**Background**

A rental firm hires out palm-sized camera quadcopters for indoor filming and pilot courses. Beginners fly them into walls and floors every day. The firm fits its own motors, propellers, electronics and battery, and needs a bare frame kit for 1.6 inch (40 mm) propellers.

**Goals**

- 400 kits a year, at a cost of about 35 dollars each, with tooling spread over five years.
- Kit mass at most 16 g; payload 32 g.
- Ready to fly, propellers on, it fits a case pocket 105 mm square and 60 mm deep.
- The camera is covered above and at its sides, and tilts from 15 to 30 degrees.
- The battery is changed by hand without tools; everything else is reached with two common hand tools at most.

**Constraints**

- Motors: three M1.4 screws on a 6.6 mm circle, with 3.8 mm clear for the shaft clip; 0.4 N thrust each; 40,000 to 60,000 rpm in flight.
- Flight board: up to 30 mm square, M2 holes on a 25.5 mm square, supplied with rubber grommets; 10 mm of height for board and grommets.
- Camera: 14 x 14 mm seen from the side, 14 mm wide, with M2 side screws.
- Battery: one-cell stick, 16 mm wide, 6.5 to 7.3 mm thick, up to 60 mm long, 12 g. It must stay in when the craft is stopped at 50 times gravity.
- The frame bears 22 N upward on any one motor seat, and 22 N downward on its top. It should survive a 1 m fall onto a hard floor.
- Use is indoors and in dry weather.
- The maker has turning, milling, sheet-metal work, injection moulding, circuit board making, wood routing, casting suppliers, and printers for resin and rigid plastics. Fasteners and sheet stock are bought in.

---

**What a crash asks of 16 grams**

Hovering is easy: four motors give 1.6 N, and a craft of about 47 g weighs 0.46 N. The 22 N knock on one motor seat is 55 times a motor's thrust, so crashes size the arms. The mass limit decides how much structure I can spend on them.

| Layout | At the brief's limits | Verdict |
|---|---|---|
| One flat X plate, soft hood above, soft battery sleeve below | about 14.7 g | chosen |
| Four separate arms, two short M2 screws and nuts each | eight more sets at 0.44 g add 3.5 g: 18.2 g | too heavy |
| Plate with four propeller rings, 1.2 mm wall, 8 mm high | about 1.4 g a ring adds 5.6 g: 20.3 g | too heavy |

With one plate, a broken arm costs the whole plate. In return there are few pieces and no arm joints, which also serves the cost aim.

Open propellers at 40,000 to 60,000 rpm can cut people, so the kit must still get guards, much lighter than those rings. Only 16 - 14.7 = 1.3 g is left for them, a longer hood, a longer sleeve floor, wider arm strips and covers on the plate's tabs together, so the guards' strength, and what plate or hood must give up for them, have to be worked out.

**Fitting rotors, board and hood between each other**

I set the rotors 75 mm apart on the diagonal, which is 53 mm along each side. Propellers included, the craft is 53 + 40 = 93 mm square. Seen from above, each disc passes the hood's skirt corner with 1.5 mm to spare. At 70 mm the disc would overlap that corner by 0.9 mm.

The board turns 45 degrees. Its edges then lie 15 mm from the middle along the arms, and the discs begin at 17.5 mm. Set square, its corners would reach 21.2 mm, into the discs' plan. Turning it also puts the four M2 screws between the arms, 18.03 mm from the middle.

**Four long screws that do three jobs**

The same screws locate the board and hold the hood, and the two at the sides also carry the battery sleeve and its strap. They enter from below, with nuts on top. An M2 x 20 lets the hood rise 11 mm with the side nuts still fully threaded; an M2 x 16 would leave 7 mm, short of the 10 mm asked. The board's grommets fill the gap. One screw size and one nut size also keep cost down.

Hexagon sockets would need a key beside the nut driver and the motor screws' own driver, which makes three tools. So all four screws have a No. 0 cross recess, which small motor screws can have too.

**The arm under 22 N**

A slot for the motor wires runs into each arm. The worst section is about 19.5 mm from the rotor, where it leaves two strips, 4.2 and 3.4 mm wide. In a 2 mm plate, 22 N x 19.5 mm / (7.6 x 2² / 6 mm³) = 85 MPa. Notches and uneven sharing raise this to an estimated 150 MPa, still to be tested, against 345 MPa for FR4 whose weave runs along the arms.

The 1 m fall is harder: I estimate up to 320 MPa. A 1.5 mm plate would take up the same energy at √(2 / 1.5) = 1.15 times the stress, about 370 MPa, past the laminate's strength. So the plate is 2 mm.

| Plate material | For | Against |
|---|---|---|
| FR4 | insulates under a bare board; drilled and routed on the circuit board line without tooling | less stiff than carbon |
| Carbon laminate | stiffer, about 0.8 g lighter | conducts; a special sheet to buy, against the cost aim |
| 7075 aluminium | tough | adds 2.5 g: 17.2 g, over the limit |

The cost aim settles it for FR4.

**Holding a battery above a hard floor**

A strap alone would pull the cell against the plate, onto slot edges and motor wires that could dent it. Instead the cell slides into a soft sleeve, open at both ends, whose 1.2 mm roof sags to 5 mm above the floor. A 7 mm cell lifts the roof by 2 mm, and I estimate that it presses back with 11 N. At a friction of 0.6 on two faces, 2 x 0.6 x 11 = 13 N holds the cell, against 0.012 kg x 50 x 9.81 = 5.9 N.

Soft TPU and low friction could bring that down to about 6 N, and lower for a thinner cell or once the roof has crept. So a flat stretch strap goes round the cell's ends as well. It is a ring, 52 mm long inside, with two eyes under the side screws' heads, so that each half pulls on its own end of the cell. A 60 mm cell stretches it by a tenth. Each half has two strands of 2 mm², which at an estimated 20 MPa pull with 80 N times their stretch. When the cell slips by 2 mm, one half is stretched by 16% and the other by 5%, and at the strands' slant 80 x 0.95 x (0.16 - 0.05) = 8 N pulls it back.

The sleeve is 10.8 mm deep. A 7.3 mm cell on its 1.2 mm floor then passes 2.3 mm below the plate. Cylinder heads at the front and rear would take up 2 mm of that. A 7 mm cell pitched by little more than 1 degree would touch one, a 7.3 mm cell by about 0.6 degrees, and so would a swollen one; a dented cell can catch fire. The pan heads of these two screws therefore sink flush into counterbores, 4.4 mm wide and 1.6 mm deep. Countersunk screws would be a second kind to buy, as the side screws must bear flat on soft pieces. The counterbores leave 0.4 mm of plate under each head. Even 22 N on one head would shear that at only 22 N / (π x 4 x 0.4 mm²) = 4.4 MPa and, borne at the hole's edge, bend it at 6 x 22 x 1.1 / (π x 4.4 x 0.4²) = 66 MPa. The wire slots' outer edges lie 14.8 mm from the middle, which leaves 1 mm beside the counterbores.

**A hood that gives**

The hood has 1.5 mm walls at front, back and roof, and 1.8 mm beside the camera. The camera seat is 14.4 mm wide at the upper pivot, and the camera's screws draw the walls in. Raised cheeks form recesses 2 mm deep round the screw heads. The window is 14.1 mm wide because the camera's front reaches into it.

The nuts squeeze the 2.2 mm ears by 0.2 mm, half a turn past touching, and the ears' spring is meant to lock them; as TPU creeps, that has to be tested with the motors running. Holes of 1.85 mm in hood and sleeve grip the screws.

**Making soft pieces at 400 a year**

Hood, sleeve and strap need a soft material: a rigid print would neither spring on the cell, nor stretch round it, nor lock the nuts. Printed TPU would suit this volume and need no moulds, but our printers take only rigid plastics. I therefore mould all three pieces and accept the tooling.

| Piece | Material | Process | What that asks of the shape |
|---|---|---|---|
| Plate | FR4 | drilled and routed; side stack holes countersunk, front and rear ones counterbored | no inside corner below 1.25 mm radius; counterbores cut with the upper face on the table, so that the 0.4 mm under the heads stays even |
| Canopy (hood) | TPU | moulded between left and right halves on a loose core, with loose pins for the rear and screw holes and a loose block for the window | room opens downward with 0.5 degree draft; recesses face sideways |
| Battery holder (sleeve) | TPU | moulded in two halves with one slide | straight pocket; the soft wall releases the slide without draft |
| Strap | TPU | moulded in two halves | flat, so that its mould needs no slide |
| 4 screws | steel, ISO 7045 M2 x 20, pan head | bought | flat under the head, which bears on soft pieces at the sides |
| 4 nuts | steel, ISO 4032 M2 | bought | |

**Wires**

Motor wires can drop through the arm slots. The antenna or battery lead leaves by a 10 mm hole in the hood's back.

**Building and opening it**

1. Lay the plate on the upturned canopy.
2. Drive the front and rear screws; the canopy's lobes keep them.
3. Add the battery holder, lay the strap on its ears and drive the side screws.
4. Turn it over and run the nuts down.

To fit the electronics, take off the nuts and canopy, slide the board and grommets onto the screws, fit the camera and close up. Opening the frame takes a 4 mm nut driver and a No. 0 cross driver. The sheet in the box must ask for motor and camera screws that take the same cross driver.

To change the cell, pull the strap off one end and slide the cell out. With the new cell in, pull the strap back over, down to the middle of the cell's end.

**Check against the brief**

| Target | Verdict |
|---|---|
| Kit at most 16 g | Not shown: guards, longer hood, longer sleeve floor, wider arm strips and tab covers must fit into 1.3 g, of which the floor alone could take 1.1 g; without them, plate 4.9, canopy 4.4, holder 2.0, strap 0.4, fasteners 3.0, in all 14.7 g; to be weighed. My own aim of 12.5 g is missed |
| Payload 32 g | Met: 0.31 N, small beside the knock |
| Case 105 x 105 x 60 mm | Met without guards: 93 x 93 mm, and 50.8 mm high with the canopy fully raised; guards must add less than 6 mm a side |
| Motor and board patterns | Met: three 1.5 mm holes on a 6.6 mm circle round a 3.8 mm hole; M2 holes on a 25.5 mm square |
| 10 mm for the board | Met: 11 mm |
| Camera covered | Met at the sides, but for the 1.4 mm that stands out of the window at 15 degrees of tilt; missed in part above: the roof covers the camera's rear, but the sloping window leaves its front open upward; roof and sides must reach over the whole camera without blocking its view at 30 degrees, which is still to be checked with a wide lens |
| Tilt 15 to 30 degrees | To be tested with a camera, on the lower pivot; at 30 degrees the window's round top may press on the camera's upper corners, and at 15 degrees the room's rounded edges on its lower front ones, so the canopy must be opened up at both places |
| 0.4 N thrust; 22 N on a seat | To be tested; estimated margin 2.3 at the knock |
| 22 N on top | To be tested; estimated give 0.7 mm |
| 1 m fall | Not shown: on one motor seat the estimated 320 of 345 MPa leaves 7%, before fatigue; the strips beside the wire slots must be widened, then drop-tested |
| Battery stays in | To be tested; soft TPU and low friction could bring the sleeve's hold on a 7 mm cell down to about 6 N, and on a thinner one lower, below the 5.9 N needed; the strap adds an estimated 8 N at 2 mm of slip, but is loose on cells shorter than 52 mm, which only the sleeve holds until a shorter strap is drawn for them |
| Battery changed by hand | No tool needed; push of about 15 N and pull on the strap to be tested |
| Two hand tools | Open: a 4 mm nut driver and a No. 0 cross driver are enough if the firm's motor and camera screws take that cross driver too, which it must still confirm |
| Dry use | Met: nothing is sealed, and dry use needs no seal |
| 400 a year | Met: about eight a week, one mould for each soft piece |
| 35 dollars | Not costed; needs prices for the pieces, guards included, and for their moulds, spread over 400 x 5 = 2000 kits; FR4 on the board line, a one-piece plate and a single screw size serve it; the strap's mould adds to the tooling |

**What I accept, and what I can't**

- A 7.3 mm cell pitched by about 4 degrees can still touch the end of the plate's front or rear tab, and so can a badly swollen one. This stays open: the tabs' ends need a soft cover, and the sheet in the box must forbid flying with a swollen cell.
- A 60 mm cell stands 20 mm out of each end of the sleeve, 1.2 mm above the floor. A fall pitched by 3.5 degrees or more strikes it bare, which I can't accept: the sleeve's floor must reach under the whole cell. At its present width and thickness that adds 40 x 19.4 x 1.2 mm³ of TPU, about 1.1 g.
- Under the front and rear screw heads the plate is only 0.4 mm thick, so a nut run down much too hard can crack it. The sheet must stop the nuts half a turn past touching, and a tightening test must show what is in hand.
- The arms ring at an estimated 280 to 350 Hz. That is below the rotors' 667 Hz and up in flight, but they pass through it while running up, which is to be tried on a built craft.
- With the canopy off, only the grommets keep the screws and holder in the plate.
- At 15 degrees of tilt the camera's upper front edge stands about 1.4 mm out of the window, so a head-on hit can reach the camera until the hood is longer.
- The board's edges lie outside the hood.
- The upper pivot suits only a smaller camera.

The model that follows has neither the guards nor the other changes asked for above yet. No kit may be released before the propellers are guarded, the tabs' ends are covered, the cell's ends are covered below and a test shows that sleeve and strap keep the cell in. The longer hood must be settled before its mould is cut.

design.py (build123d, millimetres) builds the pieces and their assembly, and ends with product, the parts list, where each made piece names the folder of its shop programs. Its other words: bodies: what moves as one, the first standing still; joins: how the copies of a body hold; joints: a tree, each at 0 in the pose drawn; after: joints that move first; holds_by: the pair that keeps a setting, or hand, or load; stops: copies that meet at the end of a range; order: each copy with the way it comes from, and how far; show: about six seconds of the product at work; comes_out: pulls right out; carries: the load of its use; yearly: how many are made in a year; spec: the ratings, loads, sizes and flows of such a product; tools: tool points with their payload.

FILE: design.py
"""Frame kit of a 1.6 inch camera quadcopter: X plate, canopy, battery holder, strap, four screws and four nuts.

It is sold bare: the buyer adds motors, propellers, board, camera and cell. The window faces -y.
"""
from math import asin, cos, degrees, radians, sin, sqrt, tan

from build123d import *


# Stack: the 25.5 x 25.5 flight controller pattern, turned 45 degrees
BOARD_SQUARE = 25.5
STACK_RADIUS = BOARD_SQUARE / sqrt(2)
STACK_COUNT = 4
M2_CLEARANCE = 2.2
M2_GRIP = 1.85  # the soft ears grip the screws, so that they neither drop out nor turn by themselves
LEAD_IN = 0.3  # chamfer where a screw or the cell enters a piece
LEAD_IN_ANGLE = 90
TAB_RADIUS = 3
EAR_THICKNESS = 2.2
EAR_SQUEEZE = 0.2  # the nuts sink this far into the soft ears, whose spring locks them
EAR_SWEEP = 9.5

# X plate
PLATE_THICKNESS = 2
WHEELBASE = 75
ARM_ANGLE = 45
ARM_SIDE_EDGE = 2.4  # from the arm's diagonal to its edge beside the side tab
ARM_END_EDGE = 16.6  # where the arm's other edge would cross the middle line
ARM_END_ANGLE = 21
NECK_RADIUS = 3
SIDE_TAB_BLEND = 3.7
END_TAB_BLEND = 5
PAD_CORNER_CIRCLE = 7
PAD_CORNER_RADIUS = 2.1
PAD_POINT_ANGLE = 60
# Motor face of 0802 to 1102 outrunners: 3 x M1.4 on a 6.6 circle, and room for the shaft's clip
MOTOR_CIRCLE = 6.6
MOTOR_SCREWS = 3
MOTOR_SCREW_HOLE = 1.5
MOTOR_SHAFT_HOLE = 3.8
# One slot for the motor wires runs from arm to arm across the front, another across the rear
SLOT_TIP = (13.8, 17.3)
SLOT_TIP_RADIUS = 1.25
SLOT_INNER_ANGLE = 37
SLOT_INNER_Y = 9.6
SLOT_OUTER_Y = 14.8  # leaves 1 mm beside the counterbores for the front and rear screws
SLOT_BLEND = 3
MIDDLE_SLOT_WIDTH = 7
MIDDLE_SLOT_LENGTH = 18  # its ends lie under the canopy's walls

# Canopy; places in its side view are (y, z), from the middle of its underside
HOOD_WIDTH = 18
HOOD_HEIGHT = 27
HOOD_WALL = 1.5
HOOD_EDGE_RADIUS = 3.2
HOOD_BACK = 13.2  # the back mirrors the front's skirt and lobe
HOOD_BROW = -0.2
HOOD_BELLY = (-9.7, 12.8)
BELLY_RADIUS = 30
BROW_RADIUS = 7
NAPE_RADIUS = 9
SKIRT_TOE = 17.2
SKIRT_ANGLE = 45
SKIRT_FRONT_HEIGHT = 4.6
SKIRT_RADIUS = 6
TOE_LAND = 0.6  # the skirt ends in an upright edge, which doesn't tear
TOE_CORNER_RADIUS = 4
CAMERA_SEAT = 14.4  # for a 14 mm nano camera, whose two M2 side screws draw the walls against it
CAMERA_PIVOTS = [(1.2, 19), (-0.6, 13)]
ROOM_EDGE_RADIUS = 2
ROOM_DRAFT = 0.5  # the room's side walls open out downward from the upper pivot
WINDOW_WIDTH = 14.1
WINDOW_LENGTH = 25
WINDOW_MIDDLE = (-7.1, 16)
WINDOW_LEAN = 24
WINDOW_DEPTH = 6
WINDOW_EDGE_RADIUS = 0.4
REAR_HOLE = 10
REAR_HOLE_HEIGHT = 11
CHEEK_WIDTH = 22
CHEEK_CORNERS = [CAMERA_PIVOTS[0], (-5.4, 4.8), (0, 11.5)]  # centres of its three rounds
CHEEK_RADIUS = 5.2
RECESS_CORNERS = [CHEEK_CORNERS[0], (-4.7, 6.3), CHEEK_CORNERS[2]]
RECESS_RADIUS = 3.5
CHEEK_BLEND = 1.5
CHEEK_EDGE_RADIUS = 0.4
RECESS_FLOOR_RADIUS = 0.8
EAR_ROOT_RADIUS = 3
EAR_CHEEK_BLEND = 3
EAR_CHEEK_END = 7.5  # from the middle to where the ear's front flank has run out into the cheek
LOBE_RADIUS = 2.8
LOBE_SPAN = 13
LOBE_SECTIONS = [(0, 40), (TOE_LAND, 40), (3.8, 0)]  # height, and the angle at which the flanks leave the round nose
LOBE_SINK = 0.3  # the flanks end this far inside the skirt
LOBE_ROOT_RADIUS = 3
BLEND_SINK = 0.1  # a blend ends this far inside the wall that it runs into

# Battery holder: a soft sleeve for a wide 1S stick cell, 16 x 7
CELL_WIDTH = 16
POCKET_WIDTH = CELL_WIDTH + 0.4
HOLDER_LENGTH = 20
HOLDER_HEIGHT = 10.8
HOLDER_WALL = 1.5
HOLDER_FLOOR = 1.2
HOLDER_RADIUS = 2
POCKET_RADIUS = 0.5
HOLDER_WIDTH = POCKET_WIDTH + 2 * HOLDER_WALL
# The roof sags into the pocket, and the cell springs it up toward the plate: it presses on a 7 mm cell with 11 N,
# and takes cells from 6 mm (6 N) to 7.6 mm (14 N)
HOLDER_ROOF = 1.2
POCKET_HEIGHT = 5  # under the roof's middle, without a cell
SCALLOP_WIDTH = 15.4  # a scallop in each end of the roof leads the cell in under the sag
SCALLOP_DEPTH = 5

# Strap: a flat stretch ring round the cell's ends, with an eye under each side screw's head
STRAP_SPAN = 52  # inside, unstretched, for a 60 mm cell
STRAP_WIDTH = 2
STRAP_THICKNESS = 1

# ISO 7045 M2 x 20 and ISO 4032 M2
THREAD = 2
PITCH = 0.4
SCREW_LENGTH = 20
HEAD_DIAMETER = 4
HEAD_HEIGHT = 1.6
HEAD_EDGE_RADIUS = 0.8
HEAD_BORE = 4.4  # counterbores in the plate take the front and rear heads
CROSS_SPAN = 1.9  # the No. 0 cross recess faces the floor
CROSS_WING = 0.5
CROSS_DEPTH = 0.9
SCREW_CHAMFER = 0.2
NUT_FLATS = 4
NUT_HEIGHT = 1.6
NUT_CHAMFER_ANGLE = 30

# Heights above the floor
EAR_Z = HOLDER_HEIGHT - EAR_THICKNESS
PLATE_Z = HOLDER_HEIGHT
CANOPY_Z = PLATE_Z + PLATE_THICKNESS
NUT_Z = CANOPY_Z + EAR_THICKNESS - EAR_SQUEEZE
STRAP_Z = EAR_Z - STRAP_THICKNESS
BORE_Z = PLATE_Z + HEAD_HEIGHT
HEAD_Z = [STRAP_Z, BORE_Z, STRAP_Z, BORE_Z]

# The spare thread lets nuts and canopy rise, so that the buyer's board goes between plate and canopy, on its own four grommets
STACK_LIFT = round(STRAP_Z + SCREW_LENGTH - CANOPY_Z - EAR_THICKNESS - NUT_HEIGHT, 1)
NUT_TURN = round((STACK_LIFT + EAR_SQUEEZE) / PITCH * 360)
CANOPY_OFF = round(BORE_Z + SCREW_LENGTH - CANOPY_Z + PITCH, 1)
NUT_OFF = round(CANOPY_OFF / PITCH * 360)

# Ratings: the buyer's drive, electronics and cell, and the full thrust of one motor on a 40 mm propeller
PAYLOAD_KG = 0.032
THRUST_NEWTONS = 0.4
KNOCK_NEWTONS = 22  # the whole craft of 45 g stopped on one pad or on its roof at 50 times gravity


def heading(angle):
    return Vector(cos(radians(angle)), sin(radians(angle)))


def crossing(a, angle_a, b, angle_b):
    """Where the line through a meets the line through b."""
    u, v = heading(angle_a), heading(angle_b)
    return Vector(a) + u * ((Vector(b) - Vector(a)).cross(v).Z / u.cross(v).Z)


def nearest(shapes, point):
    return shapes.sort_by_distance(Vector(point))[0]


def quartered(points):
    """Each point with its mirror images in x and y."""
    return [Vector(sx * p.X, sy * p.Y) for p in map(Vector, points) for sx, sy in ((1, 1), (-1, 1), (-1, -1), (1, -1))]


def from_below(points, z=0):
    return [Location((p.X, p.Y, z), (180, 0, 0)) for p in points]


STACK_NAMES = ["right", "rear", "left", "front"]
STACK_HOLES = [heading(360 / STACK_COUNT * k) * STACK_RADIUS for k in range(STACK_COUNT)]
SIDE_HOLES, END_HOLES = STACK_HOLES[::2], STACK_HOLES[1::2]
MOTOR_AXIS = heading(ARM_ANGLE) * (WHEELBASE / 2)
MOTOR_SPOKES = [heading(ARM_ANGLE + 360 / MOTOR_SCREWS * k) for k in range(MOTOR_SCREWS)]
PAD_HOLES = [MOTOR_AXIS + spoke * (MOTOR_CIRCLE / 2) for spoke in MOTOR_SPOKES]


def plate_outline():
    """Four tapered arms with kite-shaped motor pads, and a screw tab between each two."""
    tip, left, right = (MOTOR_AXIS + spoke * (PAD_CORNER_CIRCLE / 2) for spoke in MOTOR_SPOKES)
    side_angle, end_angle = ARM_ANGLE + PAD_POINT_ANGLE / 2, ARM_ANGLE - PAD_POINT_ANGLE / 2
    side_edge = heading(ARM_ANGLE - 90) * ARM_SIDE_EDGE
    side_flank = tip + heading(side_angle - 90) * PAD_CORNER_RADIUS
    end_flank = tip + heading(end_angle + 90) * PAD_CORNER_RADIUS
    side_back = right - Vector(0, PAD_CORNER_RADIUS)
    end_back = left - Vector(PAD_CORNER_RADIUS, 0)
    crotch = crossing((0, TAB_RADIUS), 0, side_edge, ARM_ANGLE)
    necks = [crossing(side_edge, ARM_ANGLE, side_back, 0), crossing((0, ARM_END_EDGE), ARM_END_ANGLE, end_back, 90)]
    kite = [
        crossing(side_back, 0, side_flank, side_angle),
        crossing(side_flank, side_angle, end_flank, end_angle),
        crossing(end_flank, end_angle, end_back, 90),
    ]
    with BuildSketch() as outline:
        Polygon((0, 0), (crotch.X, 0), crotch, necks[0], *kite, necks[1], (0, ARM_END_EDGE), align=None)
        mirror(about=Plane.XZ)
        mirror(about=Plane.YZ)
        SlotCenterToCenter(2 * STACK_RADIUS, 2 * TAB_RADIUS)
        with Locations(END_HOLES):
            Circle(TAB_RADIUS)
        for corners, radius in (
            (kite, PAD_CORNER_RADIUS),
            (necks, NECK_RADIUS),
            ([crotch], SIDE_TAB_BLEND),
            ([(TAB_RADIUS, STACK_RADIUS)], END_TAB_BLEND),
        ):
            fillet([nearest(outline.vertices(), p) for p in quartered(corners)], radius)
    return outline.sketch


def wire_slot():
    """The rear slot, from one arm to the other."""
    tip = Vector(SLOT_TIP)
    outer = tip + heading(ARM_END_ANGLE + 90) * SLOT_TIP_RADIUS
    inner = tip + heading(SLOT_INNER_ANGLE - 90) * SLOT_TIP_RADIUS
    outer_knee = crossing(outer, ARM_END_ANGLE, (0, SLOT_OUTER_Y), 0)
    inner_knee = crossing(inner, SLOT_INNER_ANGLE, (0, SLOT_INNER_Y), 0)
    with BuildSketch() as slot:
        with BuildLine():
            FilletPolyline((0, SLOT_INNER_Y), inner_knee, inner, radius=SLOT_BLEND)
            TangentArc(inner, outer, tangent=heading(SLOT_INNER_ANGLE))
            FilletPolyline(outer, outer_knee, (0, SLOT_OUTER_Y), radius=SLOT_BLEND)
            mirror(about=Plane.YZ)
        make_face()
    return slot.sketch


def middle_slot():
    with BuildSketch() as slot:
        SlotOverall(MIDDLE_SLOT_LENGTH, MIDDLE_SLOT_WIDTH)
    return slot.sketch


def plate_slots():
    return [wire_slot(), Rotation(0, 0, 180) * wire_slot(), middle_slot()]


def make_plate():
    with BuildPart() as plate:
        extrude(plate_outline(), PLATE_THICKNESS, dir=(0, 0, 1))
        for slot in plate_slots():
            extrude(slot, PLATE_THICKNESS, dir=(0, 0, 1), mode=Mode.SUBTRACT)
        with Locations(quartered([MOTOR_AXIS])):
            Hole(MOTOR_SHAFT_HOLE / 2)
        with Locations(quartered(PAD_HOLES)):
            Hole(MOTOR_SCREW_HOLE / 2)
        with Locations(from_below(SIDE_HOLES)):
            CounterSinkHole(M2_CLEARANCE / 2, M2_CLEARANCE / 2 + LEAD_IN, counter_sink_angle=LEAD_IN_ANGLE)
        # The front and rear heads lie flush, clear of the cell
        with Locations(from_below(END_HOLES)):
            CounterBoreHole(M2_CLEARANCE / 2, HEAD_BORE / 2, HEAD_HEIGHT)
    return plate.part


def ear_outline(root):
    """Two round ears on the side screws, which sweep out until they are root from the middle."""
    sweep = degrees(asin((STACK_RADIUS - root) / EAR_SWEEP))
    with BuildSketch() as outline:
        with BuildLine():
            end = CenterArc((STACK_RADIUS, 0), TAB_RADIUS, 0, 90)
            flank = CenterArc((STACK_RADIUS, TAB_RADIUS + EAR_SWEEP), EAR_SWEEP, -90, -sweep)
            Polyline(flank @ 1, (0, (flank @ 1).Y), (0, 0), end @ 0)
        make_face()
        mirror(about=Plane.XZ)
        mirror(about=Plane.YZ)
    return outline.sketch


def skirt_y(z):
    return SKIRT_TOE - z / tan(radians(SKIRT_ANGLE))


def hood(width, edge_radius, wall=0):
    """The hood with its flared skirts, or with wall the room inside it. It runs on below the underside."""
    below = -2 * HOOD_EDGE_RADIUS
    bends = [
        ((HOOD_BACK, (SKIRT_TOE - HOOD_BACK) * tan(radians(SKIRT_ANGLE))), SKIRT_RADIUS),
        ((HOOD_BACK, HOOD_HEIGHT), NAPE_RADIUS),
        ((HOOD_BROW, HOOD_HEIGHT), BROW_RADIUS),
        (HOOD_BELLY, BELLY_RADIUS),
        ((-skirt_y(SKIRT_FRONT_HEIGHT), SKIRT_FRONT_HEIGHT), SKIRT_RADIUS),
    ]
    with BuildPart() as body:
        with BuildSketch(Plane.YZ) as side:
            Polygon((skirt_y(below), below), *(place for place, _ in bends), (-skirt_y(below), below), align=None)
            for place, radius in bends:
                fillet(nearest(side.vertices(), place), radius)
            if wall:
                offset(amount=-wall)
        extrude(amount=width / 2, both=True)
        if wall:
            draft(body.faces().filter_by(Axis.X), Plane.XY.offset(CAMERA_PIVOTS[0][1]), ROOM_DRAFT)
        sole, across = body.faces().sort_by(Axis.Z)[0], body.faces().sort_by(Axis.X)
        fillet([e for e in across[0].edges() + across[-1].edges() if e not in sole.edges()], edge_radius)
    return body.part


def rounded_triangle(corners, radius):
    with BuildSketch() as outline:
        Polygon(*corners, align=None)
        offset(amount=radius)
    return outline.sketch


def cheek_recesses():
    """The long hollows that shelter the heads of the camera's screws."""
    with BuildPart() as recesses:
        extrude(Plane.YZ.offset(HOOD_WIDTH / 2) * rounded_triangle(RECESS_CORNERS, RECESS_RADIUS), CHEEK_WIDTH - HOOD_WIDTH, dir=(1, 0, 0))
        fillet(recesses.faces().sort_by(Axis.X)[0].edges(), RECESS_FLOOR_RADIUS)
        mirror(about=Plane.YZ)
    return recesses.part


def canopy_ears():
    """The side ears, with the rounds that lead their top into the hood's wall and their front flank into the cheek."""
    root, cheek, tip = HOOD_WIDTH / 2 - BLEND_SINK, CHEEK_WIDTH / 2 - BLEND_SINK, STACK_RADIUS + 2 * TAB_RADIUS
    with BuildSketch() as plan:
        add(ear_outline(root - BLEND_SINK))
        Rectangle(2 * cheek, EAR_CHEEK_END, align=(Align.CENTER, Align.MAX))
        fillet([nearest(plan.vertices(), (x, -TAB_RADIUS)) for x in (cheek, -cheek)], EAR_CHEEK_BLEND)
    with BuildPart() as ears:
        with BuildSketch(Plane.XZ) as section:
            Rectangle(2 * tip, EAR_THICKNESS, align=(Align.CENTER, Align.MIN))
            Rectangle(2 * root, EAR_THICKNESS + 2 * EAR_ROOT_RADIUS, align=(Align.CENTER, Align.MIN))
            fillet([nearest(section.vertices(), (x, EAR_THICKNESS)) for x in (root, -root)], EAR_ROOT_RADIUS)
        extrude(amount=SKIRT_TOE, both=True)
        extrude(plan.sketch, EAR_THICKNESS + EAR_ROOT_RADIUS, dir=(0, 0, 1), mode=Mode.INTERSECT)
        add(cheek_recesses(), mode=Mode.SUBTRACT)
    return ears.part


def canopy_lobes():
    """The front and rear lobes: a flat seat for the nut, whose flanks and back run out into the skirt."""
    top, tip = 2 * LOBE_SECTIONS[-1][0], STACK_RADIUS + 2 * LOBE_RADIUS
    corner = (skirt_y(EAR_THICKNESS) - BLEND_SINK, EAR_THICKNESS)
    with BuildPart() as lobes:
        for z, leave in LOBE_SECTIONS:
            with BuildSketch(Plane.XY.offset(z)):
                with BuildLine():
                    nose = CenterArc((0, STACK_RADIUS), LOBE_RADIUS, leave, 180 - 2 * leave)
                    flank = TangentArc(nose @ 1, (-LOBE_SPAN / 2, skirt_y(max(z, TOE_LAND)) - LOBE_SINK), tangent=nose % 1)
                    mirror(flank, about=Plane.YZ)
                    Polyline(flank @ 1, (0, 0), (LOBE_SPAN / 2, (flank @ 1).Y))
                make_face()
        loft(ruled=True)
        with BuildSketch(Plane.YZ) as seat:
            Polygon(corner, (tip, EAR_THICKNESS), (tip, top), (skirt_y(top) - BLEND_SINK, top), align=None)
            fillet(nearest(seat.vertices(), corner), LOBE_ROOT_RADIUS)
        extrude(amount=LOBE_SPAN, both=True, mode=Mode.SUBTRACT)
        mirror(about=Plane.XZ)
    return lobes.part


def make_canopy():
    front = Plane((0, *WINDOW_MIDDLE), x_dir=(1, 0, 0), z_dir=(0, -cos(radians(WINDOW_LEAN)), sin(radians(WINDOW_LEAN))))
    with BuildPart() as canopy:
        # Hood, with a raised cheek on each side
        add(hood(HOOD_WIDTH, HOOD_EDGE_RADIUS))
        extrude(Plane.YZ * rounded_triangle(CHEEK_CORNERS, CHEEK_RADIUS), CHEEK_WIDTH / 2, both=True)
        fillet(canopy.edges(Select.NEW), CHEEK_BLEND)
        add(cheek_recesses(), mode=Mode.SUBTRACT)
        across = canopy.faces().sort_by(Axis.X)
        fillet(across[0].edges() + across[-1].edges(), CHEEK_EDGE_RADIUS)
        # Window for the lens, square to the sloping front
        with BuildSketch(front):
            SlotOverall(WINDOW_LENGTH, WINDOW_WIDTH, rotation=90)
        extrude(amount=WINDOW_DEPTH, both=True, mode=Mode.SUBTRACT)
        fillet(canopy.edges(Select.NEW), WINDOW_EDGE_RADIUS)
        split(bisect_by=Plane.XY)
        # Flange: the skirt's blunt toe, the ears and the lobes
        with BuildSketch():
            Rectangle(HOOD_WIDTH + 2 * BLEND_SINK, 2 * STACK_RADIUS)
            RectangleRounded(HOOD_WIDTH + 2 * BLEND_SINK, 2 * skirt_y(TOE_LAND), TOE_CORNER_RADIUS, mode=Mode.SUBTRACT)
        extrude(amount=EAR_THICKNESS, mode=Mode.SUBTRACT)
        add(canopy_ears())
        add(canopy_lobes())
        # Room for the camera, and its two pivots
        add(hood(CAMERA_SEAT, ROOM_EDGE_RADIUS, HOOD_WALL), mode=Mode.SUBTRACT)
        with BuildSketch(Plane.YZ):
            with Locations(CAMERA_PIVOTS):
                Circle(M2_CLEARANCE / 2)
        extrude(amount=CHEEK_WIDTH / 2, both=True, mode=Mode.SUBTRACT)
        # Way out for the antenna and the battery lead
        with BuildSketch(Plane.XZ):
            with Locations((0, REAR_HOLE_HEIGHT)):
                Circle(REAR_HOLE / 2)
        extrude(amount=-SKIRT_TOE, mode=Mode.SUBTRACT)
        with Locations(from_below(STACK_HOLES)):
            CounterSinkHole(M2_GRIP / 2, M2_GRIP / 2 + LEAD_IN, counter_sink_angle=LEAD_IN_ANGLE)
    return canopy.part


def under_roof(rise, end):
    """The section across the sleeve, from the roof's underside raised by rise to the level end."""
    half, side = POCKET_WIDTH / 2, HOLDER_HEIGHT - HOLDER_ROOF + rise
    with BuildSketch(Plane.XZ) as section:
        with BuildLine():
            sag = ThreePointArc((-half, side), (0, HOLDER_FLOOR + POCKET_HEIGHT + rise), (half, side))
            Polyline(sag @ 1, (half, end), (-half, end), sag @ 0)
        make_face()
        fillet([nearest(section.vertices(), (x, end)) for x in (-half, half)], POCKET_RADIUS)
    return section.sketch


def make_battery_holder():
    rear = HOLDER_LENGTH / 2
    with BuildPart() as holder:
        # Sleeve and ears
        Box(HOLDER_WIDTH, HOLDER_LENGTH, HOLDER_HEIGHT, align=(Align.CENTER, Align.CENTER, Align.MIN))
        fillet(holder.edges().filter_by(Axis.Y).group_by(Axis.Z)[0], HOLDER_RADIUS)
        extrude(Plane.XY.offset(EAR_Z) * ear_outline(HOLDER_WIDTH / 2), EAR_THICKNESS, dir=(0, 0, 1))
        # The pocket, and above its roof the room in which that springs
        extrude(under_roof(0, HOLDER_FLOOR), rear, both=True, mode=Mode.SUBTRACT)
        chamfer([e for f in holder.faces().filter_by(Axis.Y) for e in f.inner_wires().edges().filter_by(Axis.Z)], LEAD_IN)
        extrude(under_roof(HOLDER_ROOF, HOLDER_HEIGHT + HOLDER_ROOF), rear, both=True, mode=Mode.SUBTRACT)
        # Scallops through the roof's ends
        with BuildSketch(Plane.XY.offset(HOLDER_HEIGHT)):
            with BuildLine():
                scallop = ThreePointArc((-SCALLOP_WIDTH / 2, rear), (0, rear - SCALLOP_DEPTH), (SCALLOP_WIDTH / 2, rear))
                Line(scallop @ 1, scallop @ 0)
            make_face()
            mirror(about=Plane.XZ)
        extrude(amount=HOLDER_HEIGHT - HOLDER_FLOOR - POCKET_HEIGHT / 2, dir=(0, 0, -1), mode=Mode.SUBTRACT)
        with Locations(from_below(SIDE_HOLES, EAR_Z)):
            CounterSinkHole(M2_GRIP / 2, M2_GRIP / 2 + LEAD_IN, counter_sink_angle=LEAD_IN_ANGLE)
    return holder.part


def make_strap():
    """The ring as moulded; its eyes anchor it, so that each half pulls on its own end of the cell."""
    x, y = CELL_WIDTH / 2, STRAP_SPAN / 2
    corners = [(STACK_RADIUS, 0), (x, y), (-x, y), (-STACK_RADIUS, 0), (-x, -y), (x, -y)]
    with BuildPart() as strap:
        with BuildSketch():
            Polygon(*corners, align=None)
            offset(amount=STRAP_WIDTH)
            Polygon(*corners, align=None, mode=Mode.SUBTRACT)
            with Locations(SIDE_HOLES):
                Circle(TAB_RADIUS)
                Circle(M2_CLEARANCE / 2, mode=Mode.SUBTRACT)
        extrude(amount=STRAP_THICKNESS)
    return strap.part


def make_screw():
    """Pan head, which bears flat on the strap and the soft ear."""
    with BuildPart() as screw:
        Cylinder(HEAD_DIAMETER / 2, HEAD_HEIGHT, align=(Align.CENTER, Align.CENTER, Align.MIN))
        Cylinder(THREAD / 2, SCREW_LENGTH, align=(Align.CENTER, Align.CENTER, Align.MAX))
        ends = screw.edges().filter_by(GeomType.CIRCLE).sort_by(Axis.Z)
        chamfer(ends[0], SCREW_CHAMFER)
        fillet(ends[-1], HEAD_EDGE_RADIUS)
        with BuildSketch(Plane.XY.offset(HEAD_HEIGHT)):
            Rectangle(CROSS_SPAN, CROSS_WING)
            Rectangle(CROSS_WING, CROSS_SPAN)
        extrude(amount=-CROSS_DEPTH, mode=Mode.SUBTRACT)
    return screw.part


def make_nut():
    bore, face, rim = THREAD / 2, NUT_FLATS / 2, NUT_FLATS * 3 / 4
    drop = (rim - face) * tan(radians(NUT_CHAMFER_ANGLE))
    with BuildPart() as nut:
        with BuildSketch():
            RegularPolygon(NUT_FLATS / 2, 6, major_radius=False)
        extrude(amount=NUT_HEIGHT)
        with BuildSketch(Plane.XZ):
            Polygon((bore, 0), (face, 0), (rim, drop), (rim, NUT_HEIGHT - drop), (face, NUT_HEIGHT), (bore, NUT_HEIGHT), align=None)
        revolve(axis=Axis.Z, mode=Mode.INTERSECT)
    return nut.part


if __name__ == "__main__":
    screw, nut = make_screw(), make_nut()
    assembly = Compound(children=[
        Location((0, 0, PLATE_Z)) * make_plate(),  # Plate-1
        Location((0, 0, 0)) * make_battery_holder(),  # Battery holder-1
        Location((0, 0, STRAP_Z)) * make_strap(),  # Strap-1
        Location((0, 0, CANOPY_Z)) * make_canopy(),  # Canopy-1
        *[Location((p.X, p.Y, z), (180, 0, 0)) * screw for p, z in zip(STACK_HOLES, HEAD_Z)],  # Screw
        *[Location((p.X, p.Y, NUT_Z), (0, 0, 90 * (k + 1))) * nut for k, p in enumerate(STACK_HOLES)],  # Nut
    ])

NUT_JOINTS = [f"{name} nut" for name in STACK_NAMES]
SCREWS = [f"Screw-{k + 1}" for k in range(STACK_COUNT)]
SIDE_SCREWS, END_SCREWS = SCREWS[::2], SCREWS[1::2]
NUTS = [f"Nut-{k + 1}" for k in range(STACK_COUNT)]

product = {
    "name": "1.6 inch drone frame",
    "yearly": 400,
    "pieces": {
        "Plate": {"folder": "plate", "material": "FR4", "finish": "#222326 plastic"},
        "Canopy": {"folder": "canopy", "material": "TPU", "finish": "#ff8c0a plastic"},
        "Battery holder": {"folder": "battery_holder", "material": "TPU", "finish": "#ff8c0a plastic"},
        "Strap": {"folder": "strap", "material": "TPU", "finish": "#ff8c0a plastic"},
        "Screw": {"bought": "ISO7045 M2x20", "finish": "blackened steel"},
        "Nut": {"bought": "ISO4032 M2", "finish": "blackened steel"},
    },
    # While the canopy is raised, a thumb keeps the screw heads up; then the buyer's grommets fill the gap
    "bodies": {
        "frame": ["Plate-1", "Battery holder-1", "Strap-1", *SCREWS],
        "canopy": ["Canopy-1"],
        **{joint: [copy] for joint, copy in zip(NUT_JOINTS, NUTS)},
    },
    "joins": [[screw, "Battery holder-1", "press"] for screw in SIDE_SCREWS],
    "joints": [
        *[
            {
                "name": joint, "type": "screw", "on": "frame", "moves": joint, "at": [p.X, p.Y, NUT_Z], "axis": [0, 0, 1],
                "pitch": PITCH, "range": [0, NUT_OFF], "comes_out": True, "holds_by": [copy, "Canopy-1"],
            }
            for joint, copy, p in zip(NUT_JOINTS, NUTS, STACK_HOLES)
        ],
        {
            "name": "canopy lift", "type": "slide", "on": "frame", "moves": "canopy", "at": [0, 0, CANOPY_Z], "axis": [0, 0, 1],
            "range": [0, CANOPY_OFF], "after": dict.fromkeys(NUT_JOINTS, NUT_OFF), "comes_out": True,
            "holds_by": ["Canopy-1", END_SCREWS[0]],
        },
    ],
    "stops": [
        {"joint": "canopy lift", "at": 0, "between": ["Canopy-1", "Plate-1"]},
        *[{"joint": joint, "at": 0, "between": [copy, "Canopy-1"]} for joint, copy in zip(NUT_JOINTS, NUTS)],
    ],
    # Built upside down on the canopy, whose ears keep each screw from the moment that it is driven through
    "order": [
        {"put": ["Canopy-1"]},
        {"put": ["Plate-1"], "from": [0, 0, -1], "travel": 10},
        {"put": END_SCREWS, "from": [0, 0, -1], "travel": 30},
        {"put": ["Battery holder-1"], "from": [0, 0, -1], "travel": 10},
        {"put": ["Strap-1"], "from": [0, 0, -1], "travel": 10},
        {"put": SIDE_SCREWS, "from": [0, 0, -1], "travel": 30},
        {"put": NUTS, "from": [0, 0, 1], "travel": 30},
    ],
    "show": [
        {"move": dict.fromkeys(NUT_JOINTS, NUT_TURN), "seconds": 2},
        {"move": {"canopy lift": STACK_LIFT}, "seconds": 1.2},
        {"move": {"canopy lift": 0}, "seconds": 1.2},
        {"move": dict.fromkeys(NUT_JOINTS, 0), "seconds": 2},
    ],
    "tools": [{"on": "Plate-1", "at": [0, 0, CANOPY_Z], "payload_kg": PAYLOAD_KG}],
    "carries": [{"on": ["Plate-1"], "newtons": PAYLOAD_KG * 9.81}],
    "spec": {
        "grams": 12.5,
        "size": [62, 62, 40],
        "mates": [["Plate-1", f"holes {BOARD_SQUARE}"], ["Plate-1", f"PCD {MOTOR_CIRCLE}"]],
        "loads": [
            *[{"on": "Plate-1", "newtons": THRUST_NEWTONS, "way": [0, 0, 1], "at": [p.X, p.Y, CANOPY_Z]} for p in quartered([MOTOR_AXIS])],
            {"on": "Plate-1", "newtons": KNOCK_NEWTONS, "way": [0, 0, 1], "at": [MOTOR_AXIS.X, -MOTOR_AXIS.Y, PLATE_Z]},
            {"on": "Canopy-1", "newtons": KNOCK_NEWTONS, "way": [0, 0, -1], "at": [0, HOOD_BACK - NAPE_RADIUS, CANOPY_Z + HOOD_HEIGHT]},
        ],
    },
}
